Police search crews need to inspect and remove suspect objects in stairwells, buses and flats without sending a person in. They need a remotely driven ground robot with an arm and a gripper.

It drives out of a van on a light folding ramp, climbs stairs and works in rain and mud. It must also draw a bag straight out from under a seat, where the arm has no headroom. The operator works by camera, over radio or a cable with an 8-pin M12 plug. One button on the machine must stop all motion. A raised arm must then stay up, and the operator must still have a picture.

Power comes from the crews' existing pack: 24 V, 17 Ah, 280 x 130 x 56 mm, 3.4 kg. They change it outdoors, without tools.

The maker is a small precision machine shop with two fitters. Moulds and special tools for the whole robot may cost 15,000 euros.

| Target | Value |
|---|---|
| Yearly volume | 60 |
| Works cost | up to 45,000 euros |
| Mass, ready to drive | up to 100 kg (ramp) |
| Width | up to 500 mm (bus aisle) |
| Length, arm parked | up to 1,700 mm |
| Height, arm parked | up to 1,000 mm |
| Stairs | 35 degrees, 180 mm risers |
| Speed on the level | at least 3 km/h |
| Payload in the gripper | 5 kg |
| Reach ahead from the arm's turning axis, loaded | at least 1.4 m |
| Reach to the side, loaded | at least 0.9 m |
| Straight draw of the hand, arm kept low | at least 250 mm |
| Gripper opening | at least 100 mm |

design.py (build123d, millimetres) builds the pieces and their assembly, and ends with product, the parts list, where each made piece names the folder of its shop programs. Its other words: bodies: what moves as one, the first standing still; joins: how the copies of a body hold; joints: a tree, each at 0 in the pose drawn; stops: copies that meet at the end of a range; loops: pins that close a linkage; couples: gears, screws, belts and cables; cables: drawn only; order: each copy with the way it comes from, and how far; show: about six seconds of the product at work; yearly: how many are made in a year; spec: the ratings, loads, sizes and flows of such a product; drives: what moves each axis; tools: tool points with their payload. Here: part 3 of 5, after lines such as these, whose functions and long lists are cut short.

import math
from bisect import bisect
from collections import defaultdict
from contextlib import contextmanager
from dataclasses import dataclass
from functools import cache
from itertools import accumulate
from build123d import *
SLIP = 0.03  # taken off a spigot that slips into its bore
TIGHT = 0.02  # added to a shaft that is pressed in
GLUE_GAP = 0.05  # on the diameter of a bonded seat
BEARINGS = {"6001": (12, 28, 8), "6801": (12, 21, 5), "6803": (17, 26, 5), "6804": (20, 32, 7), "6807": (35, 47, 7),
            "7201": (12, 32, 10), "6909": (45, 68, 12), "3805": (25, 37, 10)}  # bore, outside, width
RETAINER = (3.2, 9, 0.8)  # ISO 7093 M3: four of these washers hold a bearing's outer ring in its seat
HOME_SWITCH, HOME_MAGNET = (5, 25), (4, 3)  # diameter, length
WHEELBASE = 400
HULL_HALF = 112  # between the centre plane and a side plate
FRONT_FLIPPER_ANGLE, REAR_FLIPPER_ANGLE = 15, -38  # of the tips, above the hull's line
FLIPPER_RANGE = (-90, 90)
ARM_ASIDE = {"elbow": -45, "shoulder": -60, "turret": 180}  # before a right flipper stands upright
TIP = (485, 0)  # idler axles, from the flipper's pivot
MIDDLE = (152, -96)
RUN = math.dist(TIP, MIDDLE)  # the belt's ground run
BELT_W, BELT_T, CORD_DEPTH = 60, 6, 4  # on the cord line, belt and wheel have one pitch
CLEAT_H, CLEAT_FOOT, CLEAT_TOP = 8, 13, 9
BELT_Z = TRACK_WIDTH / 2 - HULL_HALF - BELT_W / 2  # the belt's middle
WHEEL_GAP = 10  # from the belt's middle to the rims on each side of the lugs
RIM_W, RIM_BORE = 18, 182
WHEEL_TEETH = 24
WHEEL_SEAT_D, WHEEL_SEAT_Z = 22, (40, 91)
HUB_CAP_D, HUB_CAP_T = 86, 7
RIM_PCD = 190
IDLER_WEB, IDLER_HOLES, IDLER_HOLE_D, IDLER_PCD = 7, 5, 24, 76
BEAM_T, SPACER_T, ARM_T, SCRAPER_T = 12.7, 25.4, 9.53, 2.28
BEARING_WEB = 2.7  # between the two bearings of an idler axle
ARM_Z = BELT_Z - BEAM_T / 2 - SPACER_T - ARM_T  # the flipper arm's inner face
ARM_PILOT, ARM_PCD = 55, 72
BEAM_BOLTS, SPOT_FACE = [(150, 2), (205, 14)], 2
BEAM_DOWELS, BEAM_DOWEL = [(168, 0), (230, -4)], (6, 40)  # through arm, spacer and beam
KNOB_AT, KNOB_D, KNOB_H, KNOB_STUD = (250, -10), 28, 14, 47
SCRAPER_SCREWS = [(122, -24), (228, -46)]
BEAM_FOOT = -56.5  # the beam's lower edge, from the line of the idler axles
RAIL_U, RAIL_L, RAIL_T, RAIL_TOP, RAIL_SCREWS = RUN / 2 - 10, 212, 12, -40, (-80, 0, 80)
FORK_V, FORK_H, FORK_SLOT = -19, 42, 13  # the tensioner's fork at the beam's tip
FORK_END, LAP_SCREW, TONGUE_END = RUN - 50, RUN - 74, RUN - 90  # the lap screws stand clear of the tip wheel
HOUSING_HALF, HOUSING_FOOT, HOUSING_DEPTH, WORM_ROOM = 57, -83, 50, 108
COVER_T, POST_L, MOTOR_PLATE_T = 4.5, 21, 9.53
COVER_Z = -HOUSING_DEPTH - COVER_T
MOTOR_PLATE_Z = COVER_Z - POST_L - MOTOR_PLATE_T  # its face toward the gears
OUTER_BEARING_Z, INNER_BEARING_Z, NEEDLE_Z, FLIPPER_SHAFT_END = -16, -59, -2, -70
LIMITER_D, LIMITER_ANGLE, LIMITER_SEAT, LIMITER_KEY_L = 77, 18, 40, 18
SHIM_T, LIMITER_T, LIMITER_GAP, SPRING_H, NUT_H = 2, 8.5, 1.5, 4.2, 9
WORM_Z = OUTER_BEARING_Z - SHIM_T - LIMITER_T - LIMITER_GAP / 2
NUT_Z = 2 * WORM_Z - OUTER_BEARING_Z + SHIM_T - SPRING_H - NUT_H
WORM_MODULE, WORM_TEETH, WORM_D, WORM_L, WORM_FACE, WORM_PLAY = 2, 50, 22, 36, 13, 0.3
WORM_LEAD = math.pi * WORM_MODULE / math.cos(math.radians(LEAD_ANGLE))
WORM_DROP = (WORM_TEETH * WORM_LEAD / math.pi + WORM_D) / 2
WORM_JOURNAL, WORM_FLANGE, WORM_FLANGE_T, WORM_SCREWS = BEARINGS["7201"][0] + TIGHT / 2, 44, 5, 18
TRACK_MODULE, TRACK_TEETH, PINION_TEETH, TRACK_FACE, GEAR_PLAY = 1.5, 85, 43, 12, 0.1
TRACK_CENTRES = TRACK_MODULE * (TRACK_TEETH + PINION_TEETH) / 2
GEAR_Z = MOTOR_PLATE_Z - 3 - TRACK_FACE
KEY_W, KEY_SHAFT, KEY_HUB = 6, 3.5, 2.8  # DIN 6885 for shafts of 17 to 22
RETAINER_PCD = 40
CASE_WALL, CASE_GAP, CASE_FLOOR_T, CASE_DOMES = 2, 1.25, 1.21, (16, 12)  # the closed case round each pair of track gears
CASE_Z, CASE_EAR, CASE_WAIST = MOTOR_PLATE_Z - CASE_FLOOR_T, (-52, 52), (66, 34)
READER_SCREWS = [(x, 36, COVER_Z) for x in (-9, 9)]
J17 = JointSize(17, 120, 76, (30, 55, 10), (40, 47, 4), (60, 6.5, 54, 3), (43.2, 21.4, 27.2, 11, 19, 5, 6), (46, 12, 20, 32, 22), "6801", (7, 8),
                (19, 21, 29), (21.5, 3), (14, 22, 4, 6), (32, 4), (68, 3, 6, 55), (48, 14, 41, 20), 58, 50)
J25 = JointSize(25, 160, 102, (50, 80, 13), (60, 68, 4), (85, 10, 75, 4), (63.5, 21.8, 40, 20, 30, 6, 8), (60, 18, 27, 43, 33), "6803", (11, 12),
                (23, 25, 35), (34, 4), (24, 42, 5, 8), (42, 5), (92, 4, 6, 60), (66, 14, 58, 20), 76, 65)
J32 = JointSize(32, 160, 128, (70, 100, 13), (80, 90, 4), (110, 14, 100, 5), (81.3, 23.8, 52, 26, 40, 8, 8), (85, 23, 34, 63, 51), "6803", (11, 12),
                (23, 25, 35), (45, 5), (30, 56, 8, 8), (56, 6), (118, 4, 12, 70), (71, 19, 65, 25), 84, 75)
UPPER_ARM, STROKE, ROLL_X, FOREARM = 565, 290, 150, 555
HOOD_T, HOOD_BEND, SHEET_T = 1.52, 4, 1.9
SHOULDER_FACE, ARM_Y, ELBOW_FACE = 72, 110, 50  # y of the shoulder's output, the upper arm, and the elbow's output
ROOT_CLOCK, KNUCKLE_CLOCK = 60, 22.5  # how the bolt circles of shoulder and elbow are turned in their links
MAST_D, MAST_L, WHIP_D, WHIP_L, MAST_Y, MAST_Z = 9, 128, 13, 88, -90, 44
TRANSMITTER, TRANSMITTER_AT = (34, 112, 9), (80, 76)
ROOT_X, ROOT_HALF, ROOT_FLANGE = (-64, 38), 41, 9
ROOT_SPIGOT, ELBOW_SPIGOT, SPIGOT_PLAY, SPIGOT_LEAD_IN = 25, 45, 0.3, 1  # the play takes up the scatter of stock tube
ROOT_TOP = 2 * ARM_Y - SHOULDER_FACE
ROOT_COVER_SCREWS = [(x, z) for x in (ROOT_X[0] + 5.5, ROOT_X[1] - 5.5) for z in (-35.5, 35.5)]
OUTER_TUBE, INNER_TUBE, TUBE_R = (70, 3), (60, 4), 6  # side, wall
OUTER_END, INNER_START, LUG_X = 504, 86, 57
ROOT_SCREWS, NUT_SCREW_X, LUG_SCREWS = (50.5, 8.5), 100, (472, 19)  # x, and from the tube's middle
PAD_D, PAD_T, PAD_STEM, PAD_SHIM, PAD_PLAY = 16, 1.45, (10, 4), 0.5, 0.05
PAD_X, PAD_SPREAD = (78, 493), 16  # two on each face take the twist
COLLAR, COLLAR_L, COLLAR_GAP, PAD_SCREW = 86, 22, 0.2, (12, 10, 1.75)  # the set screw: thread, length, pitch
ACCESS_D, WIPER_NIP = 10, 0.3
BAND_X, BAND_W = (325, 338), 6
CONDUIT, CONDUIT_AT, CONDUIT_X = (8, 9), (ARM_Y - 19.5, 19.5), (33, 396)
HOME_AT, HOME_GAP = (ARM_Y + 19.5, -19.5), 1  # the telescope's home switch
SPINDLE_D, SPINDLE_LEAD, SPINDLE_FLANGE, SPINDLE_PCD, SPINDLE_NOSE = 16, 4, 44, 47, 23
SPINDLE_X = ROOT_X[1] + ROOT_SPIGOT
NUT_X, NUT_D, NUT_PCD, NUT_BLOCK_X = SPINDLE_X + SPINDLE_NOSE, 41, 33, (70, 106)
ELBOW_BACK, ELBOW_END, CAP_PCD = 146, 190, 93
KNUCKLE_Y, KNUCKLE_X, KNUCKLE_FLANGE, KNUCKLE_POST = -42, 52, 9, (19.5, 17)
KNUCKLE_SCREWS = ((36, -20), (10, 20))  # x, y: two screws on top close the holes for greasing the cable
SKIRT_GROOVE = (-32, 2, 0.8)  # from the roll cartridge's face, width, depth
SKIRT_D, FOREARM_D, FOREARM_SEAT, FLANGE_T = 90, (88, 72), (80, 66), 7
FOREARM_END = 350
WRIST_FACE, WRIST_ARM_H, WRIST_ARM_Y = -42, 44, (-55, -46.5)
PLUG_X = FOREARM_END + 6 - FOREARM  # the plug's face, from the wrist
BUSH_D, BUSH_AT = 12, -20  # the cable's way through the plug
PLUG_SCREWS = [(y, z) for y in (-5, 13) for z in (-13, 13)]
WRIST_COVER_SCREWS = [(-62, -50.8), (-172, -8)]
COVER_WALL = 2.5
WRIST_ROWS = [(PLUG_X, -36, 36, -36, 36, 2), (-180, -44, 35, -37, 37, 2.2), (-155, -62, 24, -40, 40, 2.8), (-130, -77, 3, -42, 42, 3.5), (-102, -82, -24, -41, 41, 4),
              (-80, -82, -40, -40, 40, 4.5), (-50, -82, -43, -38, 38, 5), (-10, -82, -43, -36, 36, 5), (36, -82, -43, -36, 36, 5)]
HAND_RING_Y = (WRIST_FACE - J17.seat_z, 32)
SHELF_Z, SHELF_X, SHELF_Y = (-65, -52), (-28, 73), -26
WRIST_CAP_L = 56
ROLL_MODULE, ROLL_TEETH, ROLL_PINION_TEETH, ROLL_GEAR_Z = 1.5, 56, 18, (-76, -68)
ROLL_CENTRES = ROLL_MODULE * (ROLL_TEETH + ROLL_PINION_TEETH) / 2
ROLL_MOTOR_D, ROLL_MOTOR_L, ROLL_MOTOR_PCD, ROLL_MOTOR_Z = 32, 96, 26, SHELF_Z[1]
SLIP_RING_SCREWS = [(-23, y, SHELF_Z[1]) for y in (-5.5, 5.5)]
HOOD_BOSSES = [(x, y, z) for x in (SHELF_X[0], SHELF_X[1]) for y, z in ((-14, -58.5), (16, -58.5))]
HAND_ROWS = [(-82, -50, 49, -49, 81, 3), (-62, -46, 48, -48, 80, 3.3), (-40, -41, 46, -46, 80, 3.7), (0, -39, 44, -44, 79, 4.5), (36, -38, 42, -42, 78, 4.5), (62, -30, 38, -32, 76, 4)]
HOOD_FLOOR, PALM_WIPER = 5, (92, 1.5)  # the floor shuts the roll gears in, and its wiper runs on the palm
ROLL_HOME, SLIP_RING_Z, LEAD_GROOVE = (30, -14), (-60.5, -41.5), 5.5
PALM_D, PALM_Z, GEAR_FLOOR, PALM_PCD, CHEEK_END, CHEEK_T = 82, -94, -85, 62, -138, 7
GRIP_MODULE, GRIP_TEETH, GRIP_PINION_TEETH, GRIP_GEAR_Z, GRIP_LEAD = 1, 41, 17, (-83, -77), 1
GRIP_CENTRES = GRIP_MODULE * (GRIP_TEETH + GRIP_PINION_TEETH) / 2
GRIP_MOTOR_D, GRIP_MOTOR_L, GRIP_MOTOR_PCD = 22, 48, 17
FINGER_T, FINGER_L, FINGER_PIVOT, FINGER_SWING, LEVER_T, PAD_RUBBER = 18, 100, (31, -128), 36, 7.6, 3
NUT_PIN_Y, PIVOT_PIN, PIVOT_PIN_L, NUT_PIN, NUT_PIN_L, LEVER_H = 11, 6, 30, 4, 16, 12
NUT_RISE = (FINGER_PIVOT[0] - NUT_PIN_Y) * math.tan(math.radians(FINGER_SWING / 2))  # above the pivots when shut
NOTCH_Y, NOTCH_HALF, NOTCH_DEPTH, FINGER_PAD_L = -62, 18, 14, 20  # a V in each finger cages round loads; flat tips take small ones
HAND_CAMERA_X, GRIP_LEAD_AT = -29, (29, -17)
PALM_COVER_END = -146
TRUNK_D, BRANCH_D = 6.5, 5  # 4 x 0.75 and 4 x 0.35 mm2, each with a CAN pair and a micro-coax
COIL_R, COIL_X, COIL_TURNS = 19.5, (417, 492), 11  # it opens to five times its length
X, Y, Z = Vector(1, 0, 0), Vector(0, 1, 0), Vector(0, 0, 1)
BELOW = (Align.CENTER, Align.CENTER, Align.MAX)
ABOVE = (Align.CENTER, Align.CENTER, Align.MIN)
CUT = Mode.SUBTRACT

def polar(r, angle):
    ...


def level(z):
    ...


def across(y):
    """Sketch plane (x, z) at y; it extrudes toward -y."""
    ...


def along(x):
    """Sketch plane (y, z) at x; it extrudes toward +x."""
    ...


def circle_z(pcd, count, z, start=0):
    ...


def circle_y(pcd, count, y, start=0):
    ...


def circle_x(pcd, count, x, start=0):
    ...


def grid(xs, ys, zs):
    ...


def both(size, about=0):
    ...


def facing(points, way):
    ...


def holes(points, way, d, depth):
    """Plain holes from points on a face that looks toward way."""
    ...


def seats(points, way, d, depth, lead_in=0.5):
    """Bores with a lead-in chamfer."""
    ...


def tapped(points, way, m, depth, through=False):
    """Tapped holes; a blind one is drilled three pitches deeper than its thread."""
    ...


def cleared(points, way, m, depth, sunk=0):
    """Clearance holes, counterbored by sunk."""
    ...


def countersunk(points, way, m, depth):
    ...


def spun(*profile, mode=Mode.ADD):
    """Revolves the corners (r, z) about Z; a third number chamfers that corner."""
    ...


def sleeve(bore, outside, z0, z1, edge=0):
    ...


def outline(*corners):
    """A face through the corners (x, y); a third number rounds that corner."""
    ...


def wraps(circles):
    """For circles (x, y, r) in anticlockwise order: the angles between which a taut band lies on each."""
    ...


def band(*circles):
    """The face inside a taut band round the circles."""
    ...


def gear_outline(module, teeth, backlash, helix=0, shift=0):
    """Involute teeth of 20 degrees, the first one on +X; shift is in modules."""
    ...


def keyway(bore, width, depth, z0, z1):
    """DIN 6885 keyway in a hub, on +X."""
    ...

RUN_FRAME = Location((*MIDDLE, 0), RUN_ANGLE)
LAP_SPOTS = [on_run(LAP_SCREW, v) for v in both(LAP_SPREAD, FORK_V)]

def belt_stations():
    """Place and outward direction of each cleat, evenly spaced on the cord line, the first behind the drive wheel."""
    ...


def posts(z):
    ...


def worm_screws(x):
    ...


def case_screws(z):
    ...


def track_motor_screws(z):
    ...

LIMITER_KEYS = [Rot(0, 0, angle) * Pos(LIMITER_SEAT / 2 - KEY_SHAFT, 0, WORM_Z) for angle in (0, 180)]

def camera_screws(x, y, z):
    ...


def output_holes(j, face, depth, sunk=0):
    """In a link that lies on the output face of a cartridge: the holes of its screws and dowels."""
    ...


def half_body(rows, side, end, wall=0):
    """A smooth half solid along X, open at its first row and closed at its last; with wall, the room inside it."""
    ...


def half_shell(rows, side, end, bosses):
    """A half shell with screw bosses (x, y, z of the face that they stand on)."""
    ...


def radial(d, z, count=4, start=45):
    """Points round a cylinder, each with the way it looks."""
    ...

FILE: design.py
@cache
def make_antenna():
    with BuildPart() as whip:
        spun((0, -8), (2, -8), (2, 0), (5, 0), (5, 12), (WHIP_D / 2, 16), (WHIP_D / 2 - 0.5, WHIP_L, 2.5), (0, WHIP_L))
    return whip.part


@cache
def make_video_transmitter():
    with BuildPart() as box:
        Box(*TRANSMITTER, align=ABOVE)
        chamfer(box.edges().group_by(Axis.Z)[-1], 2)
        holes(grid([0], both(TRANSMITTER[1] / 2 - 12), [0]), -Z, 3, 7)
    return box.part


# ================================================================ Upper arm
def round_tube(side, x, spread=(0,), ways=(Z, -Z, Y, -Y)):
    """For faces of a square tube: the points on each at x, and the way it looks."""
    return [([X * x + Y * ARM_Y + way * side / 2 + way.cross(X) * v for v in spread], way) for way in ways]


def tube_screws(side, x, spread):
    return round_tube(side, x, both(spread), (Z, -Z))


def pads(side, row):
    return round_tube(side, PAD_X[row], both(PAD_SPREAD))


def square(side, x, radius):
    with BuildSketch(along(x)) as sketch:
        with Locations((ARM_Y, 0)):
            RectangleRounded(side, side, radius)
    return sketch.sketch


def spigot(side, x, length):
    """Goes into a tube's end; a negative length points to -X."""
    lead_in = math.copysign(SPIGOT_LEAD_IN, length)
    extrude(square(side, x, 3.5), amount=length - lead_in)
    extrude(square(side, x + length - lead_in, 3.5), amount=lead_in, taper=45)


def spindle_screws(x):
    return [(x, ARM_Y + y, z) for _, y, z in circle_x(SPINDLE_PCD, 4, 0)]


def nut_screws(x):
    return [(x, ARM_Y + y, z) for _, y, z in circle_x(NUT_PCD, 4, 0, 45)]


OUTER_BORE, INNER_BORE = (side - 2 * wall for side, wall in (OUTER_TUBE, INNER_TUBE))
INNER_END = UPPER_ARM - LUG_X
ROOT_SEAT = Plane((0, SHOULDER_FACE, 0), x_dir=X, z_dir=Y).location * Rot(0, 0, ROOT_CLOCK)


@cache
def make_arm_root():
    (back, front), half = ROOT_X, ROOT_HALF
    with BuildPart() as root:
        with BuildSketch(across(ROOT_TOP)):
            add(outline((back, -half, 6), (front, -half, 3), (front, half, 3), (back, half, 6)))
        extrude(amount=ROOT_TOP - SHOULDER_FACE)
        spigot(OUTER_BORE - SPIGOT_PLAY, front, ROOT_SPIGOT)
        with BuildSketch(across(ROOT_TOP)):
            add(outline((back + 4, 8 - half + 3, 10), (back + 14, 4 - half, 10), (front - 14, 4 - half, 10), (front - 4, 11 - half, 10),
                        (front - 4, half - 11, 10), (front - 14, half - 4, 10), (back + 14, half - 4, 10), (back + 4, half - 11, 10)))
        extrude(amount=ROOT_TOP - SHOULDER_FACE - ROOT_FLANGE, mode=CUT)
        seats([(0, SHOULDER_FACE, 0)], -Y, J32.output[0], ROOT_FLANGE)
        output_holes(J32, ROOT_SEAT, ROOT_FLANGE)
        seats([(SPINDLE_X, ARM_Y, 0)], X, 37, ROOT_SPIGOT + 8)
        holes([(SPINDLE_X, *CONDUIT_AT)], X, CONDUIT[1] + 0.1, ROOT_SPIGOT + 8)
        holes([(SPINDLE_X, *HOME_AT)], X, HOME_SWITCH[0] + 0.1, ROOT_SPIGOT + 8)
        tapped(spindle_screws(SPINDLE_X), X, 4, 9.5)
        tapped([(x, ROOT_TOP, z) for x, z in ROOT_COVER_SCREWS], Y, 3, 7)
        for points, way in tube_screws(OUTER_BORE - SPIGOT_PLAY, *ROOT_SCREWS):
            tapped(points, way, 8, 19, through=True)
    return root.part


@cache
def make_root_cover():
    with BuildPart() as cover:
        with BuildSketch():
            add(outline((ROOT_X[0], -ROOT_HALF, 6), (ROOT_X[1], -ROOT_HALF, 3), (ROOT_X[1], ROOT_HALF, 3), (ROOT_X[0], ROOT_HALF, 6)))
        extrude(amount=SHEET_T)
        cleared([(*p, SHEET_T) for p in ROOT_COVER_SCREWS], Z, 3, SHEET_T)
    return cover.part


@cache
def make_outer_tube():
    side, wall = OUTER_TUBE
    with BuildPart() as tube:
        extrude(square(side, ROOT_X[1], TUBE_R) - square(OUTER_BORE, ROOT_X[1], TUBE_R - wall), amount=OUTER_END - ROOT_X[1])
        for points, way in tube_screws(side, *ROOT_SCREWS):
            cleared(points, way, 8, wall)
        for points, way in pads(side, 1):
            holes(points, way, PAD_STEM[0], wall)
        for points, way in tube_screws(side, *LUG_SCREWS):  # access to the elbow's screws
            holes(points, way, ACCESS_D, wall)
    return tube.part


@cache
def make_mouth_collar():
    """Milled to suit each lot of tube, and bonded round the outer tube's mouth, where it takes the front pads' load."""
    with BuildPart() as collar:
        with BuildSketch(along(OUTER_END)):
            with Locations((ARM_Y, 0)):
                RectangleRounded(COLLAR, COLLAR, 14)
                RectangleRounded(OUTER_TUBE[0] + COLLAR_GAP, OUTER_TUBE[0] + COLLAR_GAP, TUBE_R, mode=CUT)
        extrude(amount=-COLLAR_L)
        for points, way in pads(COLLAR, 1):
            tapped(points, way, PAD_SCREW[0], 9, through=True)
    return collar.part


@cache
def make_inner_tube():
    side, wall = INNER_TUBE
    with BuildPart() as tube:
        extrude(square(side, INNER_START, TUBE_R) - square(INNER_BORE, INNER_START, TUBE_R - wall), amount=INNER_END - INNER_START)
        for points, way in round_tube(side, NUT_SCREW_X) + tube_screws(side, *LUG_SCREWS):
            countersunk(points, way, 4, wall)
    return tube.part


@cache
def make_slide_pad():
    """Once the tubes are together, the other tube keeps its stem in its hole."""
    with BuildPart() as pad:
        stem, length = PAD_STEM[0] / 2 + TIGHT, PAD_STEM[1]
        spun((0, -length), (stem, -length, 0.4), (stem, 0), (PAD_D / 2, 0), (PAD_D / 2, PAD_T, 0.5), (0, PAD_T))
    return pad.part


@cache
def make_rubber_plug(wall):
    r = ACCESS_D / 2
    with BuildPart() as plug:
        spun((0, -wall - 1.4), (r - 0.5, -wall - 1.4), (r + 0.5, -wall - 0.3), (r + 0.5, -wall), (r, -wall), (r, 0), (r + 1.5, 0), (r + 1.5, 1.2, 0.7), (0, 1.2))
    return plug.part


@cache
def make_arm_band():
    with BuildPart() as hoop:
        with BuildSketch():
            RectangleRounded(OUTER_TUBE[0] + 7, OUTER_TUBE[0] + 7, TUBE_R + 3.5)
            RectangleRounded(OUTER_TUBE[0] + 0.2, OUTER_TUBE[0] + 0.2, TUBE_R, mode=CUT)
        extrude(amount=BAND_W)
    return hoop.part


@cache
def make_wiper():
    with BuildPart() as wiper:
        with BuildSketch():
            RectangleRounded(OUTER_TUBE[0], OUTER_TUBE[0], TUBE_R)
            RectangleRounded(INNER_TUBE[0] - 2 * WIPER_NIP, INNER_TUBE[0] - 2 * WIPER_NIP, TUBE_R - WIPER_NIP, mode=CUT)
        extrude(amount=3)
    return wiper.part


@cache
def make_nut_block():
    """Its head stands behind the inner tube, round the spindle's nose, and carries the rear pads."""
    (back, front), side = NUT_BLOCK_X, INNER_BORE - SPIGOT_PLAY
    with BuildPart() as block:
        extrude(square(INNER_TUBE[0], back, TUBE_R), amount=INNER_START - back)
        spigot(side, INNER_START, front - INNER_START)
        seats([(back, ARM_Y, 0)], -X, NUT_D + 1, NUT_X + 8 - back)
        holes([(front, ARM_Y, 0)], X, 24.1, front - back)
        holes([(front, *CONDUIT_AT)], X, CONDUIT[1] + 1, front - back)
        holes([(back, *HOME_AT)], -X, HOME_MAGNET[0] + 0.1, HOME_MAGNET[1])
        cleared(nut_screws(front), X, 4, front - NUT_X - 8, sunk=2)
        for points, way in round_tube(side, NUT_SCREW_X):
            tapped(points, way, 4, 7.5)
        for points, way in pads(INNER_TUBE[0], 0):
            holes(points, way, *PAD_STEM)
    return block.part


@cache
def make_cable_conduit():
    with BuildPart() as conduit:
        sleeve(*CONDUIT, 0, CONDUIT_X[1] - CONDUIT_X[0])
    return conduit.part


@cache
def make_spindle_motor():
    """Motor, 5:1 stage and thrust bearings; the screw points along +Z from the nose on its flange."""
    with BuildPart() as motor:
        with BuildSketch():
            RectangleRounded(SPINDLE_FLANGE, SPINDLE_FLANGE, 8, rotation=45)
        extrude(amount=6)
        spun((0, SPINDLE_NOSE), (18.45, SPINDLE_NOSE, 0.5), (18.45, -23), (18, -23), (18, -98), (16, -98), (16, -121, 1), (0, -121))
        holes([(0, 0, SPINDLE_NOSE)], Z, 10.5, 30)
        countersunk(circle_z(SPINDLE_PCD, 4, 6), Z, 4, 6)
    return motor.part


@cache
def make_spindle_screw():
    """z = 0 on the motor's nose."""
    end = 32 + STROKE
    with BuildPart() as screw:
        spun((0, -29.7), (5, -29.7), (5, 0.3), (SPINDLE_D / 2, 0.3), (SPINDLE_D / 2, end), (11, end), (11, end + 4, 0.5), (0, end + 4))
    return screw.part


@cache
def make_spindle_nut():
    with BuildPart() as nut:
        sleeve(0, NUT_D, 0, 8)
        sleeve(0, 24, 8, 32)
        holes([(0, 0, 32)], Z, SPINDLE_D, 32)
        holes(circle_z(NUT_PCD, 4, 8, 45), Z, 4, 8)
    return nut.part


# ================================================================ Elbow and forearm
def cable_channel(j):
    """In a link's bore, beside the motor can, toward -X."""
    end = -j.spline[0] / 2 - TRUNK_D - 0.7
    return outline((end, -8, 6), (0, -8), (0, 8), (end, 8, 6))


@cache
def make_elbow_housing():
    """Its origin is on the elbow's axis."""
    seat, r, half = ELBOW_FACE - J25.seat_z, J25.d / 2, INNER_TUBE[0] / 2
    with BuildPart() as housing:
        with BuildSketch(across(ELBOW_BACK)):
            add(band((0, 0, r), (3 - LUG_X, half + 2, 3), (3 - LUG_X, -half - 2, 3)))
        extrude(amount=ELBOW_BACK - seat)
        with BuildSketch(across(seat)):  # the lug reaches forward beside the cartridge
            add(outline((-LUG_X, -half - 5, 3), (-34, -half - 5), (-34, half + 5), (-LUG_X, half + 5, 3)))
            Circle(r + 0.5, mode=CUT)
        extrude(amount=seat - ARM_Y + half + 4)
        spigot(INNER_BORE - SPIGOT_PLAY, -LUG_X, -ELBOW_SPIGOT)
        with BuildSketch(across(ELBOW_BACK)):
            Circle(J25.spline[0] / 2)
            add(cable_channel(J25))
        extrude(amount=ELBOW_BACK - seat, mode=CUT)
        seats([(-LUG_X - ELBOW_SPIGOT, ARM_Y, 0)], -X, 2 * COIL_R + TRUNK_D + 1, ELBOW_SPIGOT)  # room for the cable's coil
        holes([(-LUG_X - ELBOW_SPIGOT, ARM_Y + 12, 0)], -X, 21, ELBOW_SPIGOT + 16)  # cable way
        tapped(circle_y(J25.case[0], 6, seat, 30), -Y, J25.case[1], 9)
        tapped(circle_y(CAP_PCD, 3, ELBOW_BACK), Y, 3, 7)
        for points, way in tube_screws(INNER_BORE - SPIGOT_PLAY, LUG_SCREWS[0] - UPPER_ARM, LUG_SCREWS[1]):
            tapped(points, way, 4, 7.2)
    return housing.part


def end_cap(j, length, pcd, channel):
    """A cup over a cartridge's brake and board, open on z = 0, with a channel for the cable."""
    end = -j.spline[0] / 2 - channel
    with BuildPart() as cap:
        spun((j.spline[0] / 2 + 0.3, 0), (j.d / 2, 0), (j.d / 2, length, 8), (0, length), (0, length - COVER_WALL), (j.spline[0] / 2 + 0.3, length - COVER_WALL, 2))
        fillet(cap.edges().filter_by(GeomType.CIRCLE).filter_by(lambda e: e.radius > j.d / 2 - 8.1 and e.arc_center.Z > length - 8.1 and abs(e.arc_center.Z - length + 4) > 3.9), 3)
        extrude(outline((end, -7, 3), (0, -7), (0, 7), (end, 7, 3)), amount=length - 10, mode=CUT)
        cleared(circle_z(pcd, 3, length), Z, 3, length)
        holes(circle_z(pcd, 3, length), Z, 5.8, length - 6)
    return cap.part


@cache
def make_elbow_cap():
    return end_cap(J25, ELBOW_END - ELBOW_BACK, CAP_PCD, TRUNK_D + 0.7)


KNUCKLE_SEAT = across(ELBOW_FACE).location * Rot(0, 0, KNUCKLE_CLOCK)


def knuckle_outline(inset):
    corner = 8 if inset < 3 else 14
    side = J17.d / 2 + 8 - corner
    return band((0, 0, J25.d / 2 - inset), *((KNUCKLE_X - corner, z, corner - inset) for z in both(side)))


def knuckle_screws():
    """On the flat between the knuckle's barrel and its front corner: the points, and the way it looks."""
    r, corner = J25.d / 2, 8
    way = Vector(polar(1, wraps([(0, 0, r), (KNUCKLE_X - corner, -J17.d / 2, corner)])[0][1]))
    return [(x, y, (r - x * way.X) / way.Y) for x, y in KNUCKLE_SCREWS], Vector(way.X, 0, way.Y)


@cache
def make_elbow_knuckle():
    seat, floor = ROLL_X + J17.seat_z, ELBOW_FACE - KNUCKLE_FLANGE
    with BuildPart() as knuckle:
        extrude(across(ELBOW_FACE) * knuckle_outline(0), amount=ELBOW_FACE - KNUCKLE_Y)
        with BuildSketch(along(KNUCKLE_X - 4)):
            Circle(J17.d / 2)
        extrude(amount=seat - KNUCKLE_X + 4)
        extrude(across(floor) * knuckle_outline(3.5), amount=floor - KNUCKLE_Y, mode=CUT)
        seats([(seat, 0, 0)], X, J17.spline[0], seat - KNUCKLE_X + 8)
        seats([(0, ELBOW_FACE, 0)], Y, J25.output[0], KNUCKLE_FLANGE)
        output_holes(J25, KNUCKLE_SEAT, KNUCKLE_FLANGE)
        tapped([(KNUCKLE_POST[0], ELBOW_FACE, KNUCKLE_POST[1])], Y, 4, KNUCKLE_FLANGE, through=True)
        tapped(circle_x(J17.case[0], 6, seat, 30), X, J17.case[1], 8)
        tapped(*knuckle_screws(), 4, 6, through=True)
    return knuckle.part


@cache
def make_knuckle_cover():
    with BuildPart() as cover:
        loft([level(z) * knuckle_outline(inset) for z, inset in ((0, 0), (5, 0), (7.5, 1), (9, 2.9))], ruled=True)
        extrude(knuckle_outline(3.8), amount=-4)
        extrude(level(-4) * knuckle_outline(6), amount=8, mode=CUT)
        with Locations(KNUCKLE_POST):
            Cylinder(7, 5, align=ABOVE)
        holes([(*KNUCKLE_POST, 9)], Z, 4.5, 9)
        holes([(*KNUCKLE_POST, 9)], Z, 9, 5)
    return cover.part


@cache
def make_forearm_flange():
    """Its skirt reaches back over the roll cartridge."""
    back, seat, r = KNUCKLE_X + 3 - ROLL_X, FOREARM_SEAT[0] / 2 - SLIP / 2, SKIRT_D / 2
    with BuildPart() as flange:
        spun((J17.output[0] / 2, 0), (r - 2.5, 0), (r - 2.5, back), (r, back, 0.5), (r, FLANGE_T, 2.5), (seat, FLANGE_T), (seat, FLANGE_T + 18, 0.8),
             (seat - 6, FLANGE_T + 18), (seat - 6, FLANGE_T), (J17.output[0] / 2, FLANGE_T))
        at, width, depth = SKIRT_GROOVE
        spun((r - depth, at), (r, at), (r, at + width), (r - depth, at + width), mode=CUT)
        output_holes(J17, Pos(), FLANGE_T)
        for point, way in radial(2 * seat, FLANGE_T + 10):
            tapped([point], way, 4, 6.3, through=True)
    return flange.part


@cache
def make_forearm_tube():
    """Its origin is on the roll cartridge's face."""
    (big, small), (rear, front), start, end = (d / 2 for d in FOREARM_D), (d / 2 for d in FOREARM_SEAT), FLANGE_T, FOREARM_END - ROLL_X
    with BuildPart() as tube:
        spun((rear, start, 0.5), (big, start, 1.5), (big, 30), (big - 3, 42), (small + 0.5, 150), (small, end, 0.4), (front, end, 0.5), (front, 145), (rear - 2, 36), (rear, 26))
        for d, z in ((2 * big, start + 10), (2 * small + 0.2, end - 10)):
            for point, way in radial(d, z):
                cleared([point], way, 4, 5)
    return tube.part


@cache
def make_wrist_plug():
    seat = FOREARM_SEAT[1] / 2 - SLIP / 2
    with BuildPart() as plug:
        spun((0, -6), (seat - 6, -6), (seat - 6, -24), (seat, -24, 0.8), (seat, -6), (FOREARM_D[1] / 2, -6), (FOREARM_D[1] / 2, 0, 0.4), (0, 0))
        cleared([(*p, 0) for p in PLUG_SCREWS], Z, 5, 6)
        holes([(BUSH_AT, 0, 0)], Z, BUSH_D, 6)
        for point, way in radial(2 * seat, -16):
            tapped([point], way, 4, 6.4, through=True)
    return plug.part


@cache
def make_wrist_arm():
    """The crank inside the wrist cover."""
    (outer, inner), half = WRIST_ARM_Y, WRIST_ARM_H / 2
    with BuildPart() as arm:
        with BuildSketch():
            add(outline((PLUG_X, -12), (-184, -12, 10), (-128, outer, 30), (17, outer, 2), (17, WRIST_FACE), (-half, WRIST_FACE), (-half - 8, inner, 10), (-118, inner, 30),
                        (-182, 20, 6), (PLUG_X, 20)))
        extrude(amount=half, both=True)
        seats([(0, WRIST_FACE, 0)], Y, J17.output[0], WRIST_FACE - outer)
        output_holes(J17, across(WRIST_FACE).location, WRIST_FACE - outer)
        tapped([(PLUG_X, *p) for p in PLUG_SCREWS], -X, 5, 12)
        for way in (Z, -Z):
            tapped([(*p, way.Z * half) for p in WRIST_COVER_SCREWS], way, 3, 7)
    return arm.part


@cache
def make_upper_wrist_cover():
    shell = half_shell(WRIST_ROWS, -1, (36, "y"), [(*p, -WRIST_ARM_H / 2) for p in WRIST_COVER_SCREWS])
    with BuildPart() as cover:
        add(shell)
        holes([(0, WRIST_FACE + 5, 0)], Y, 58, 11)
        with Locations((-18, WRIST_FACE, 0)):
            Box(36, 12, WRIST_ARM_H + 2, mode=CUT)
    return cover.part


@cache
def make_lower_wrist_cover():
    upper = make_upper_wrist_cover()
    with BuildPart() as cover:
        add(upper)
        mirror(about=Plane.XY, mode=Mode.REPLACE)
    return cover.part


# ================================================================ Hand
ROLL_RETAINERS = circle_z(43, 4, SHELF_Z[0], 45)


def roll_motor_screws(z):
    return [(x + ROLL_CENTRES, y, z) for x, y, _ in circle_z(ROLL_MOTOR_PCD, 4, z, 45)]


def grip_motor_screws(z):
    return [(x + GRIP_CENTRES, y, z) for x, y, _ in circle_z(GRIP_MOTOR_PCD, 2, z, 90)]


@cache
def make_hand_body():
    (seat, back), (low, top), r = HAND_RING_Y, SHELF_Z, J17.d / 2
    with BuildPart() as hand:
        with BuildSketch(across(back)) as yoke:
            add(band((0, 0, r), (SHELF_X[0] + 6, top + 1, 6), (24, top - 3, 6)))
            add(outline((SHELF_X[0], low), (r, low), (r, top), (SHELF_X[0], top)))
            fillet(yoke.vertices().sort_by_distance((31, top))[0], 4.2)
            add(outline((-18, top, 4.2), (18, top, 4.2), (18, -r, 4.2), (-18, -r, 4.2)), mode=CUT)
        extrude(amount=back - seat)
        with BuildSketch(level(low)):
            add(outline((SHELF_X[0], SHELF_Y, 6), (SHELF_X[1], SHELF_Y + 4, 4), (SHELF_X[1], 24, 4), (r, back), (SHELF_X[0], back)))
        extrude(amount=top - low)
        with BuildSketch(across(back)):
            Circle(J17.spline[0] / 2)
        extrude(amount=back - seat, mode=CUT)
        seats([(0, 0, low)], -Z, *BEARINGS["3805"][1:])
        holes([(0, 0, low)], -Z, 34, top - low)
        holes([(ROLL_CENTRES, 0, low)], -Z, 12, top - low)
        holes([(*ROLL_HOME, low)], -Z, HOME_SWITCH[0] + 0.1, top - low)
        cleared(roll_motor_screws(low), -Z, 3, top - low, sunk=3.5)
        tapped(ROLL_RETAINERS, -Z, 3, 7)
        tapped(SLIP_RING_SCREWS, Z, 3, top - low, through=True)
        tapped(circle_y(J17.case[0], 6, seat, 30), -Y, 3, 8)
        tapped(circle_y(J17.case[0], 3, back, 60), Y, 3, 7)
        with Locations((r, back, 0)):  # cable way
            Box(24, 22, 9, mode=CUT)
        for way, points in ((-X, HOOD_BOSSES[:2]), (X, HOOD_BOSSES[2:])):
            tapped(points, way, 3, 6)
    return hand.part


@cache
def make_wrist_cap():
    return end_cap(J17, WRIST_CAP_L, J17.case[0], 5.8)


HOOD_PLANE = Plane((0, 0, 0), x_dir=Z, z_dir=-X)  # the hood's rows run up the hand

def hand_hood(side):
    rows = [(z, y0, y1, -x1, -x0, n) for z, y0, y1, x0, x1, n in HAND_ROWS]
    shell = half_shell(rows, side, (10, "flat"), [(z, y, -x) for x, y, z in HOOD_BOSSES if x * side < 0])
    mouth = HAND_ROWS[0][0]
    with BuildPart(mode=Mode.PRIVATE) as floor:
        with Locations((mouth + HOOD_FLOOR / 2, 0, 0)):
            Box(HOOD_FLOOR, 200, 200, align=ABOVE if side > 0 else BELOW)
        add(half_body(rows, side, (10, "flat"), COVER_WALL / 2), mode=Mode.INTERSECT)
    with BuildPart() as hood:
        add(shell)
        add(floor.part)
        holes([(mouth, 0, 0)], -X, PALM_D + 1, HOOD_FLOOR)
        holes([(mouth + (HOOD_FLOOR - PALM_WIPER[1]) / 2, 0, 0)], -X, PALM_WIPER[0] + 0.4, PALM_WIPER[1])
        holes([(0, 0, 0)], Y, J17.d + 0.6, 60)
        holes([(0, 0, 0)], -Y, J17.d + 0.6, 60)
    return hood.part


@cache
def make_front_hand_hood():
    return hand_hood(1)


@cache
def make_rear_hand_hood():
    return hand_hood(-1)


@cache
def make_palm_wiper():
    with BuildPart() as wiper:
        sleeve(PALM_D - 2 * WIPER_NIP, PALM_WIPER[0], 0, PALM_WIPER[1])
    return wiper.part


@cache
def make_roll_gear():
    (low, top), r, seat = ROLL_GEAR_Z, BEARINGS["3805"][0] / 2, SHELF_Z[0]
    groove = seat + BEARINGS["3805"][2]
    with BuildPart() as gear:
        extrude(level(low) * gear_outline(ROLL_MODULE, ROLL_TEETH, GEAR_PLAY), amount=top - low)
        spun((0, top), (r + 1.8, top), (r + 1.8, seat), (r, seat), (r, groove), (r - 0.55, groove), (r - 0.55, groove + 1.3), (r, groove + 1.3), (r, groove + 3.5, 0.5), (0, groove + 3.5))
        holes([(0, 0, groove + 3.5)], Z, 15, groove + 4 - SLIP_RING_Z[0])
        holes([(0, 0, low)], -Z, 5, 20)
        holes([(0, 0, low)], -Z, 14, SLIP_RING_Z[0] - 4 - low)  # where the slip ring's leads turn outward
        holes([(0, 0, low)], -Z, 18.2, 1.6)  # the grip screw's thrust washer covers them
        holes([(ROLL_HOME[0], -ROLL_HOME[1], top)], Z, HOME_MAGNET[0] + 0.1, HOME_MAGNET[1])
        cleared(circle_z(PALM_PCD, 4, top, 45), Z, 4, top - low, sunk=4.5)
        with BuildSketch(level(low)):  # ways for the leads from the slip ring
            for end in ((HAND_CAMERA_X, 0), GRIP_LEAD_AT):
                add(band((0, 0, 2), (*end, 2)))
        extrude(amount=LEAD_GROOVE, mode=CUT)
    return gear.part


def small_pinion(module, teeth, z, bore):
    with BuildPart() as pinion:
        extrude(level(z[0]) * gear_outline(module, teeth, GEAR_PLAY), amount=z[1] - z[0])
        holes([(0, 0, z[1])], Z, bore, z[1] - z[0])
        keyway(bore, 2, 1, *z)
    return pinion.part


@cache
def make_roll_pinion():
    return small_pinion(ROLL_MODULE, ROLL_PINION_TEETH, ROLL_GEAR_Z, 8)


@cache
def make_grip_pinion():
    return small_pinion(GRIP_MODULE, GRIP_PINION_TEETH, GRIP_GEAR_Z, 6)


@cache
def make_gear_motor(d, length, pcd, m, count, start, shaft):
    """Its face lies on z = 0, and its shaft points to -Z."""
    with BuildPart() as motor:
        spun((0, 12), (shaft / 2 + 0.25, 12), (shaft / 2 + 0.25, 0), (d / 2, 0, 0.4), (d / 2, 0.4 * length), (d / 2 - 0.5, 0.4 * length), (d / 2 - 0.5, 0.82 * length),
             (d / 2 - 1.5, 0.82 * length), (d / 2 - 1.5, length, 1), (0, length))
        holes(circle_z(pcd, count, 0, start), -Z, m, 2 * m + 1)
    return motor.part


@cache
def make_gear_motor_shaft(d, length):
    with BuildPart() as shaft:
        sleeve(0, d - SLIP, -length, 11.7, 0.3)
        with Locations((d / 2 - 0.1, 0, 3 - length)):  # its key
            Box(2, 1.98, 5)
    return shaft.part


@cache
def make_slip_ring_stator():
    top = SHELF_Z[1]
    with BuildPart() as stator:
        extrude(level(top + 2) * band((0, 0, 9), (-23, 5.5, 3.5), (-23, -5.5, 3.5)), amount=2)
        with Locations((-23, 0, top)):
            Box(7, 18, 2, align=ABOVE)
        sleeve(0, 12.5, *SLIP_RING_Z)
        holes([(0, 0, SLIP_RING_Z[0])], -Z, 5.5, 12)
        cleared(SLIP_RING_SCREWS, -Z, 3, 4)
    return stator.part


@cache
def make_slip_ring_rotor():
    with BuildPart() as rotor:
        sleeve(0, 5 - GLUE_GAP, SLIP_RING_Z[0] - 4, SLIP_RING_Z[0] + 11.7)
    return rotor.part


@cache
def make_circlip():
    with BuildPart() as clip:  # DIN 471 25
        sleeve(23.9, 30, 0, 1.2)
        Box(20, 4, 4, align=(Align.MIN, Align.CENTER, Align.CENTER), mode=CUT)
    return clip.part


# ================================================================ Gripper
def palm_cover_screws(d):
    return [(Vector(0, y, (PALM_Z + GEAR_FLOOR) / 2), Y * math.copysign(1, y)) for y in both(d / 2)]


@cache
def make_palm():
    top, gap = ROLL_GEAR_Z[0], FINGER_T / 2 + 0.1
    with BuildPart() as palm:
        sleeve(0, PALM_D, PALM_Z, top)
        with BuildSketch(level(PALM_Z)):
            with Locations(*[(x, 0) for x in both(gap + CHEEK_T / 2)]):
                Rectangle(CHEEK_T, 2 * FINGER_PIVOT[0] + 12)
        extrude(amount=CHEEK_END - PALM_Z)
        with BuildSketch(level(top)):
            add(band((0, 0, 23), (GRIP_CENTRES - 1, 0, 11.5)))
        extrude(amount=GEAR_FLOOR - top, mode=CUT)
        holes([(0, 0, GEAR_FLOOR)], Z, 21.2, 2)
        holes([(0, 0, PALM_Z)], -Z, 10, 9)
        holes([(GRIP_CENTRES, 0, PALM_Z)], -Z, 9, 9)
        holes([(HAND_CAMERA_X, 0, top)], Z, 10.1, top - PALM_Z)
        holes([(*GRIP_LEAD_AT, top)], Z, 7, top - PALM_Z)
        cleared(grip_motor_screws(GEAR_FLOOR), Z, 2, GEAR_FLOOR - PALM_Z, sunk=3)
        tapped(circle_z(PALM_PCD, 4, top, 45), Z, 4, 10)
        holes(grid([gap + CHEEK_T], both(FINGER_PIVOT[0]), [FINGER_PIVOT[1]]), X, PIVOT_PIN - TIGHT, 2 * (gap + CHEEK_T))
        for point, way in palm_cover_screws(PALM_D):
            tapped([point], way, 3, 7)
    return palm.part


@cache
def make_palm_cover():
    r, top = PALM_D / 2 + 0.2, GEAR_FLOOR + 1
    with BuildPart() as cover:
        spun((r, top), (r + 2, top), (r + 2, PALM_COVER_END, 4), (0, PALM_COVER_END), (0, PALM_COVER_END + 2), (r, PALM_COVER_END + 2, 2))
        with Locations((0, 0, FINGER_PIVOT[1] + 14)):
            Box(FINGER_T + 1, 100, 40, align=BELOW, mode=CUT)
        holes([(HAND_CAMERA_X, 0, PALM_COVER_END)], -Z, 16.6, 4)
        for point, way in palm_cover_screws(2 * r + 4):
            cleared([point], way, 3, 3)
    return cover.part


@cache
def make_grip_screw():
    (low, top), end = GRIP_GEAR_Z, FINGER_PIVOT[1] - NUT_RISE - 6
    with BuildPart() as screw:
        extrude(level(low) * gear_outline(GRIP_MODULE, GRIP_TEETH, GEAR_PLAY), amount=top - low)
        spun((0, end), (4, end, 0.7), (4, PALM_Z - 2), (3.98, PALM_Z - 2), (3.98, low), (0, low))
        sleeve(0, 12, top, top + 0.8)
    return screw.part


@cache
def make_grip_nut():
    with BuildPart() as nut:
        Box(FINGER_T, 2 * NUT_PIN_Y + 9, 10)
        with BuildSketch():  # forks for the fingers' levers
            with Locations(*[(0, y) for y in both(16)]):
                RectangleRounded(LEVER_T + 0.4, 21, 2.5)
        extrude(amount=5, both=True, mode=CUT)
        tapped([(0, 0, 5)], Z, 8, 10, through=True)
        holes(grid([FINGER_T / 2], both(NUT_PIN_Y), [0]), X, NUT_PIN - TIGHT, FINGER_T)
    return nut.part


JAW = PAD_RUBBER + 0.05 - FINGER_PIVOT[0]  # a finger's gripping face, under its pads


def finger_pads():
    """Where the pads lie: on the tip, and on both flanks of the V."""
    yield Plane((JAW, FINGER_PAD_L / 2 - FINGER_L, 0), x_dir=Z, z_dir=-X).location
    for side in (-1, 1):
        flank = Vector(-NOTCH_DEPTH, side * NOTCH_HALF).normalized()
        yield Plane(Vector(JAW + NOTCH_DEPTH, NOTCH_Y) + flank * (2.7 + FINGER_PAD_L / 2), x_dir=Z, z_dir=flank.rotate(Axis.Z, 90 * side)).location


@cache
def make_finger():
    """Its origin is on its pivot; X points away from the other finger and Y toward the wrist."""
    reach = math.hypot(FINGER_PIVOT[0] - NUT_PIN_Y, NUT_RISE)
    with BuildPart() as finger:
        with BuildSketch():
            add(outline((7, 7, 6.5), (-7, 7, 6.5), (-7, -16, 12), (JAW, NOTCH_Y + NOTCH_HALF), (JAW + NOTCH_DEPTH, NOTCH_Y, 3.3), (JAW, NOTCH_Y - NOTCH_HALF),
                        (JAW, -FINGER_L), (JAW + 7, -FINGER_L, 4), (JAW + NOTCH_DEPTH + 13, NOTCH_Y - 4, 30), (7, -26, 20)))
        extrude(amount=FINGER_T / 2, both=True)
        with BuildSketch(Plane.XY.rotated((0, 0, 180 - FINGER_SWING / 2))):  # slotted lever
            add(outline((0, -LEVER_H / 2), (reach + 2.6, -LEVER_H / 2, 3), (reach + 2.6, LEVER_H / 2, 3), (0, LEVER_H / 2)))
            with Locations((reach + 3, 0)):
                SlotOverall(12, NUT_PIN + 0.06, mode=CUT)
        extrude(amount=LEVER_T / 2, both=True)
        holes([(0, 0, FINGER_T / 2)], Z, PIVOT_PIN + 0.03, FINGER_T)
    return finger.part


@cache
def make_finger_pad():
    with BuildPart() as pad:
        Box(FINGER_T, FINGER_PAD_L, PAD_RUBBER, align=ABOVE)
    return pad.part


@cache
def make_dowel(d, length):
    with BuildPart() as pin:
        sleeve(0, d, 0, length, 0.3)
    return pin.part


@cache
def make_hand_camera():
    with BuildPart() as camera:
        spun((0, 10), (5, 10), (5, 0), (8, 0), (8, PALM_COVER_END - PALM_Z - 2, 0.5), (5, PALM_COVER_END - PALM_Z - 2), (4, PALM_COVER_END - PALM_Z - 1), (0, PALM_COVER_END - PALM_Z - 1))
    return camera.part


# ================================================================ Where each copy goes, and in which order
places, bodies = defaultdict(list), defaultdict(list, hull=[])
joins, joints, couples, drives, loops, stops, cables, order = [], [], [], [], [], [], [], []
benches = [order]


def spot(frame, point=(0, 0, 0)):
    return [round(v, 3) for v in (frame * Pos(*point)).position]


def heading(frame, way):
    return [round(v, 6) for v in ((frame * Pos(*way)).position - frame.position).normalized()]


def copy_of(piece, body, place):
    places[piece].append(place)
    bodies[body].append(name := f"{piece}-{len(places[piece])}")
    return name


def step(names, frame, way, travel=None, **how):
    benches[-1].append({"put": names, **({"from": heading(frame, way), "travel": travel or 250} if way and benches[-1] else {}), **how})


def put(piece, body, frame, at=Pos(), way=None, travel=None, **held):
    """Adds one copy, which comes from way; press=, glue= and the like name what it is joined to."""
    name = copy_of(piece, body, frame * at)
    step([name], frame, way, travel)
    joins.extend([name, other, kind] for kind, other in held.items())
    return name


def put_each(piece, body, frame, spots, way, travel=None, **held):
    names = [copy_of(piece, body, frame * at) for at in spots]
    step(names, frame, way, travel)
    joins.extend([name, other, kind] for name in names for kind, other in held.items())
    return names


def put_unit(parts, frame, at, way, travel=None):
    """Adds the parts {piece: body} of one bought unit in one step."""
    names = [copy_of(piece, body, frame * at) for piece, body in parts.items()]
    step(names, frame, way, travel)
    return names


def put_bearing(number, inner, outer, frame, z, way):
    return put_unit({f"Bearing {number} inner ring": inner, f"Bearing {number} outer ring": outer}, frame, Pos(0, 0, z), way)


def screws(kind, m, length, body, frame, points, way, travel=None, **held):
    """glue= is thread-locker."""
    return put_each(f"{kind} screw M{m}x{length}", body, frame, facing(points, way), way, travel or length + 4, **held)


def retain(body, frame, points):
    """Washers and screws on a face that looks toward -Z, over a bearing's outer ring."""
    put_each("Washer M3", body, frame, facing(points, -Z), -Z, 10)
    screws("Button", 3, 6, body, frame, [Vector(p) - Z * RETAINER[2] for p in points], -Z)


def dowels(d, length, body, frame, feet, way, seat):
    """Presses pins into the copy seat, down to the points feet."""
    put_each(f"Dowel {d}x{length}", body, frame, facing(feet, way), way, length + 4, press=seat)


def by_path(frame, *moves):
    """The last step takes these straight moves, counted from its place outward."""
    last = benches[-1][-1]
    benches[-1][-1] = {"put": last["put"], "path": [[round(move.length * v, 3) for v in heading(frame, move)] for move in moves]}


@contextmanager
def bench(name, frame, way, travel=None):
    """What is put inside is built aside, and then comes from way as one."""
    benches.append([])
    yield
    group = {"group": name, "steps": benches.pop()}
    first = not any("put" in done for done in benches[-1])
    benches[-1] += [group, {"put": ["@" + name], **({} if first else {"from": heading(frame, way), "travel": travel or 250})}]


def joint(name, kind, on, frame, at=(0, 0, 0), axis=Z, moves=None, **more):
    joints.append({"name": name, "type": kind, "on": on, "moves": moves or name, "at": spot(frame, at), "axis": heading(frame, axis), **more})


def floor_frame():
    """The hull's frame when the robot stands on its front middle wheels and rear tip wheels."""
    tops = [(station * Pos(BELT_T + CLEAT_H, side)).position for station in belt_stations() for side in both(CLEAT_TOP / 2)]
    front, rear = ([(end * (WHEELBASE / 2 + p.X), p.Y) for p in (top.rotate(Axis.Z, angle) for top in tops)]
                   for end, angle in ((-1, FRONT_FLIPPER_ANGLE), (1, REAR_FLIPPER_ANGLE)))
    slope = 0
    for _ in range(6):
        a, b = (min(cleats, key=lambda p: p[1] - slope * p[0]) for cleats in (front, rear))
        slope = (b[1] - a[1]) / (b[0] - a[0])
    return Pos(0, 0, (slope * a[0] - a[1]) / math.hypot(1, slope)) * Rot(0, math.degrees(math.atan(slope)), 0)


HULL = floor_frame()
SIDES = {"left": HULL * Plane((0, -HULL_HALF, 0), x_dir=X, z_dir=-Y).location,
         "right": HULL * Plane((0, HULL_HALF, 0), x_dir=-X, z_dir=Y).location}


class Corner:
    """One corner: inward is the sign of X toward the hull's middle."""

    def __init__(self, end, side):
        self.name, self.side = f"{end} {side}", side
        self.inward = 1 if (end == "front") == (side == "left") else -1
        self.angle = FRONT_FLIPPER_ANGLE if end == "front" else REAR_FLIPPER_ANGLE
        self.frame = SIDES[side] * Pos(-self.inward * WHEELBASE / 2, 0, 0)
        self.swung = Rot(0, 0, -self.inward * self.angle)
        self.flipper, self.track, self.worm, self.pinion = (f"{self.name} {body}" for body in ("flipper", "track", "worm", "pinion"))

    def flat(self, z):
        """Places a flat piece of the flipper with its middle at z; two corners take it turned over."""
        return Pos(0, 0, z) * self.swung * Rot(0, 90 + 90 * self.inward, 0)

    def points(self, spots, z):
        return [tuple((self.flat(z) * Pos(*p)).position) for p in spots]


CORNERS = [Corner(end, side) for side in SIDES for end in ("front", "rear")]


def fit_idler(c, name, at, seat):
    frame, body = c.frame * Pos(*c.points([at], BELT_Z)[0]), f"{c.name} {name}"
    first = put_bearing("6001", body, c.flipper, frame, -BEARING_WEB / 2 - BEARINGS["6001"][2], -Z)
    axle = put("Idler axle", body, frame, way=Z)
    second = put_bearing("6001", body, c.flipper, frame, BEARING_WEB / 2, Z)
    joins.extend([outer, seat, "press"] for _, outer in (first, second))
    for way in (-Z, Z):
        disc = put("Idler disc", body, frame, facing([(0, 0, 0)], way)[0], way)
        put("Washer M6", body, frame, facing([way * (WHEEL_GAP + IDLER_WEB)], way)[0], way)
        screws("Button", 6, 12, body, frame, [way * (WHEEL_GAP + IDLER_WEB + 1.6)], way, glue=axle)
    joint(body, "hinge", c.flipper, frame)
    return body, disc


def fit_flipper(c):
    frame, body, mid = c.frame, c.flipper, c.frame * c.flat(BELT_Z)
    face = BELT_Z + BEAM_T / 2
    put("Flipper arm", body, frame, c.flat(ARM_Z + ARM_T / 2), Z)
    screws("Button", 6, 16, body, frame * c.swung, circle_z(ARM_PCD, 6, ARM_Z + ARM_T), Z)
    with bench(f"{c.name} spacer", frame, Z):
        between = frame * c.flat(ARM_Z + ARM_T + SPACER_T / 2)
        spacer = put("Flipper spacer", body, between)
        dowels(*BEAM_DOWEL, body, between, [(*p, -BEAM_DOWEL[1] / 2) for p in BEAM_DOWELS], Z, spacer)
    with bench(f"{c.name} beam", frame, Z):
        beam = put("Flipper beam", body, mid)
        jack = mid * RUN_FRAME * Plane((TONGUE_END - 4, FORK_V, 0), x_dir=Y, z_dir=X).location
        put("Jack screw", body, jack, way=Z)
        block = put("Tension block", body, mid, RUN_FRAME * Pos(RUN, 0), Z)
        for turn in (0, 180):
            rail = mid * RUN_FRAME * Pos(RAIL_U, 0) * Rot(0, turn, 0) * Pos(0, 0, BEAM_T / 2)
            put("Slide rail", body, rail, way=Z)
            screws("Cap", 4, 12, body, rail, [(u, (BEAM_FOOT + RAIL_TOP) / 2, RAIL_T - 5.5) for u in RAIL_SCREWS], Z)
        put("Scraper plate", body, frame, c.flat(face + SCRAPER_T / 2), Z)
        screws("Button", 4, 10, body, frame, c.points(SCRAPER_SCREWS, face + SCRAPER_T), Z)
        idlers = [fit_idler(c, "middle wheel", MIDDLE, beam), fit_idler(c, "tip wheel", TIP, block)]
    screws("Cap", 8, 45, body, frame, c.points(BEAM_BOLTS, face - SPOT_FACE), Z)
    put("Flipper knob", body, frame, Pos(*c.points([KNOB_AT], face)[0]), Z)
    turning = frame * c.swung
    put("Key 6x6x36", c.track, turning, Pos(WHEEL_SEAT_D / 2 - KEY_SHAFT, 0, sum(WHEEL_SEAT_Z) / 2), X, 12)
    with bench(f"{c.name} wheel", frame, Z):
        wheel = put("Drive wheel", c.track, turning)
        put("Inner rim", c.track, turning, Pos(0, 0, BELT_Z - WHEEL_GAP), -Z)
        screws("Cap", 4, 20, c.track, turning, circle_z(RIM_PCD, 6, BELT_Z - WHEEL_GAP - RIM_W + 6, 180 / WHEEL_TEETH), -Z)
    put("Hub cap", c.track, turning, Pos(0, 0, WHEEL_SEAT_Z[1]), Z)
    screws("Countersunk", 8, 20, c.track, turning, [(0, 0, WHEEL_SEAT_Z[1] + HUB_CAP_T)], Z, glue=c.shaft)
    # The endless belt is walked on over the wheels with the tension block back
    cords, belt = copy_of("Belt cords", body, mid), copy_of("Belt", body, mid)
    for layer in (cords, belt):
        step([layer], frame, None, in_place="wound")
    joins.append([belt, cords, "overmould"])
    screws("Button", 5, 12, body, mid, [(*p, BEAM_T / 2) for p in LAP_SPOTS], Z)
    couples.extend({"follows": idler, "drive": c.track, "between": [disc, wheel], "belt": belt} for idler, disc in idlers)


def build_corner(c):
    frame, swung, body = c.frame, c.frame * c.swung, c.flipper
    toward = frame * Rot(0, 0, 90 - 90 * c.inward)
    housing = put("Corner housing", "hull", frame)
    put("Flipper seal", "hull", frame, Pos(0, 0, 6) * Rot(180, 0, 0), Z, press=housing)
    joins.append([put_bearing("6909", body, "hull", frame, OUTER_BEARING_Z, -Z)[1], housing, "press"])
    shaft = put("Flipper shaft", body, swung, way=Z)
    put("Limiter shim", body, swung, Pos(0, 0, OUTER_BEARING_Z - SHIM_T), -Z)
    for key in LIMITER_KEYS:
        put(f"Key 6x6x{LIMITER_KEY_L}", body, swung * key, way=X, travel=8)
    put("Limiter plate", body, swung, Pos(0, 0, WORM_Z), -Z)
    wheel = put("Worm wheel", body, frame, Pos(0, 0, WORM_Z), -Z)
    put("Limiter plate", body, swung, Pos(0, 0, WORM_Z) * Rot(180, 0, 0), -Z)
    put("Disc spring", body, swung, Pos(0, 0, NUT_Z + NUT_H), -Z)
    put("Limiter nut", body, swung, Pos(0, 0, NUT_Z), -Z, glue=shaft)
    inner, outer = put_bearing("6807", body, "hull", frame, INNER_BEARING_Z, -Z)
    joins.extend([[inner, shaft, "press"], [outer, put("Corner cover", "hull", frame, way=-Z), "press"]])
    put("Flipper encoder ring", body, swung, Pos(0, 0, INNER_BEARING_Z - 10), -Z, glue=shaft)
    put("Flipper encoder reader", "hull", frame, way=Y)
    screws("Cap", 3, 18, "hull", frame, [(x, y, z - 14.5) for x, y, z in READER_SCREWS], -Z)

    axis = frame * Plane((0, -WORM_DROP, WORM_Z), x_dir=-Y, z_dir=X * c.inward).location
    worm = copy_of("Worm", c.worm, axis)
    step([worm], axis, Z, 130, lead=WORM_LEAD, at=spot(axis))
    for end in (axis, axis * Rot(180, 0, 0)):
        joins.append([put_bearing("7201", c.worm, "hull", end, HOUSING_HALF - BEARINGS["7201"][2], Z)[0], worm, "press"])
    flipper_motor = put_unit({"Flipper motor": "hull", "Flipper motor shaft": c.worm}, axis, Pos(0, 0, HOUSING_HALF), Z)
    put("Worm cap", "hull", axis, Rot(180, 0, 0) * Pos(0, 0, HOUSING_HALF), -Z)
    for way in (X, -X):
        screws("Cap", 4, 12, "hull", frame, worm_screws(way.X * (HOUSING_HALF + WORM_FLANGE_T)), way)

    cup = put_unit({"Needle bearing cup": body, "Needle bearing needles": c.track}, frame, Pos(0, 0, NEEDLE_Z), Z)[0]
    joins.append([cup, shaft, "press"])
    put("Wheel shaft seal", body, frame, Pos(0, 0, ARM_Z + ARM_T - 1) * Rot(180, 0, 0), Z, press=shaft)
    c.shaft = wheel_shaft = put("Wheel shaft", c.track, swung, way=Z)
    put_each("Corner post", "hull", frame, facing(posts(COVER_Z), -Z), -Z)
    motor_face = Pos(TRACK_CENTRES, 0, MOTOR_PLATE_Z + MOTOR_PLATE_T)
    mesh = Rot(0, 0, -c.inward * c.angle * -TRACK_TEETH / PINION_TEETH + (c.inward < 0) * 180 / PINION_TEETH)
    with bench(f"{c.name} track motor", frame, -Z):
        put("Motor plate", "hull", toward)
        track_motor = [copy_of("Track motor", "hull", toward * motor_face), copy_of("Track motor shaft", c.pinion, toward * motor_face * mesh)]
        step(track_motor, frame, Z)
        screws("Cap", 5, 12, "hull", toward, track_motor_screws(MOTOR_PLATE_Z + 5), -Z)
    screws("Cap", 5, 40, "hull", frame, posts(MOTOR_PLATE_Z + 5), -Z)
    joins.append([put_bearing("6804", c.track, "hull", frame, MOTOR_PLATE_Z, -Z)[0], wheel_shaft, "press"])
    put("Key 6x6x12", c.track, swung, Pos(BEARINGS["6804"][0] / 2 - KEY_SHAFT, 0, GEAR_Z + 7.5), X, 8)
    put("Gear case floor", "hull", toward, way=-Z)
    screws("Button", 3, 8, "hull", frame, circle_z(RETAINER_PCD, 4, CASE_Z, 45), -Z)
    gear = put("Track gear", c.track, swung, Pos(0, 0, GEAR_Z), -Z)
    pinion = put("Track pinion", c.pinion, toward, Pos(TRACK_CENTRES, 0, GEAR_Z) * mesh, -Z)
    for turning, x, washer, t, end in ((c.track, 0, "End washer", 2, wheel_shaft), (c.pinion, TRACK_CENTRES, "Washer M6", 1.6, track_motor[1])):
        put(washer, turning, toward, Pos(x, 0, GEAR_Z - t), -Z)
        screws("Button", 6, 12, turning, toward, [(x, 0, GEAR_Z - t)], -Z, glue=end)
    put("Gear case", "hull", toward, way=-Z)
    screws("Button", 3, 10, "hull", toward, case_screws(CASE_Z - CASE_WALL), -Z)

    joint(body, "hinge", "hull", frame, axis=Z * -c.inward, range=[limit - c.angle for limit in FLIPPER_RANGE], **({"after": ARM_ASIDE} if c.side == "right" else {}))
    joint(c.worm, "hinge", "hull", axis)
    joint(c.track, "hinge", "hull", frame)
    joint(c.pinion, "hinge", "hull", toward, (TRACK_CENTRES, 0, 0))
    couples.append({"follows": c.worm, "drive": body, "ratio": WORM_TEETH, "between": [worm, wheel]})
    couples.append({"follows": c.pinion, "drive": c.track, "ratio": -TRACK_TEETH / PINION_TEETH, "between": [pinion, gear]})
    drives.append({"joint": body, "by": flipper_motor, "rated": 110, "peak": 165, "speed": 18, "brake": True})
    drives.append({"joint": c.track, "by": track_motor, "rated": 20, "peak": 40, "speed": 510, "brake": True})


def fit_camera(body, frame, x, y, z, way, wall):
    put("Camera", body, frame, Plane((x, y, z), x_dir=Y, z_dir=way).location, -way, 30)
    screws("Button", 3, 8, body, frame, camera_screws(x + way.X * wall, y, z), way)
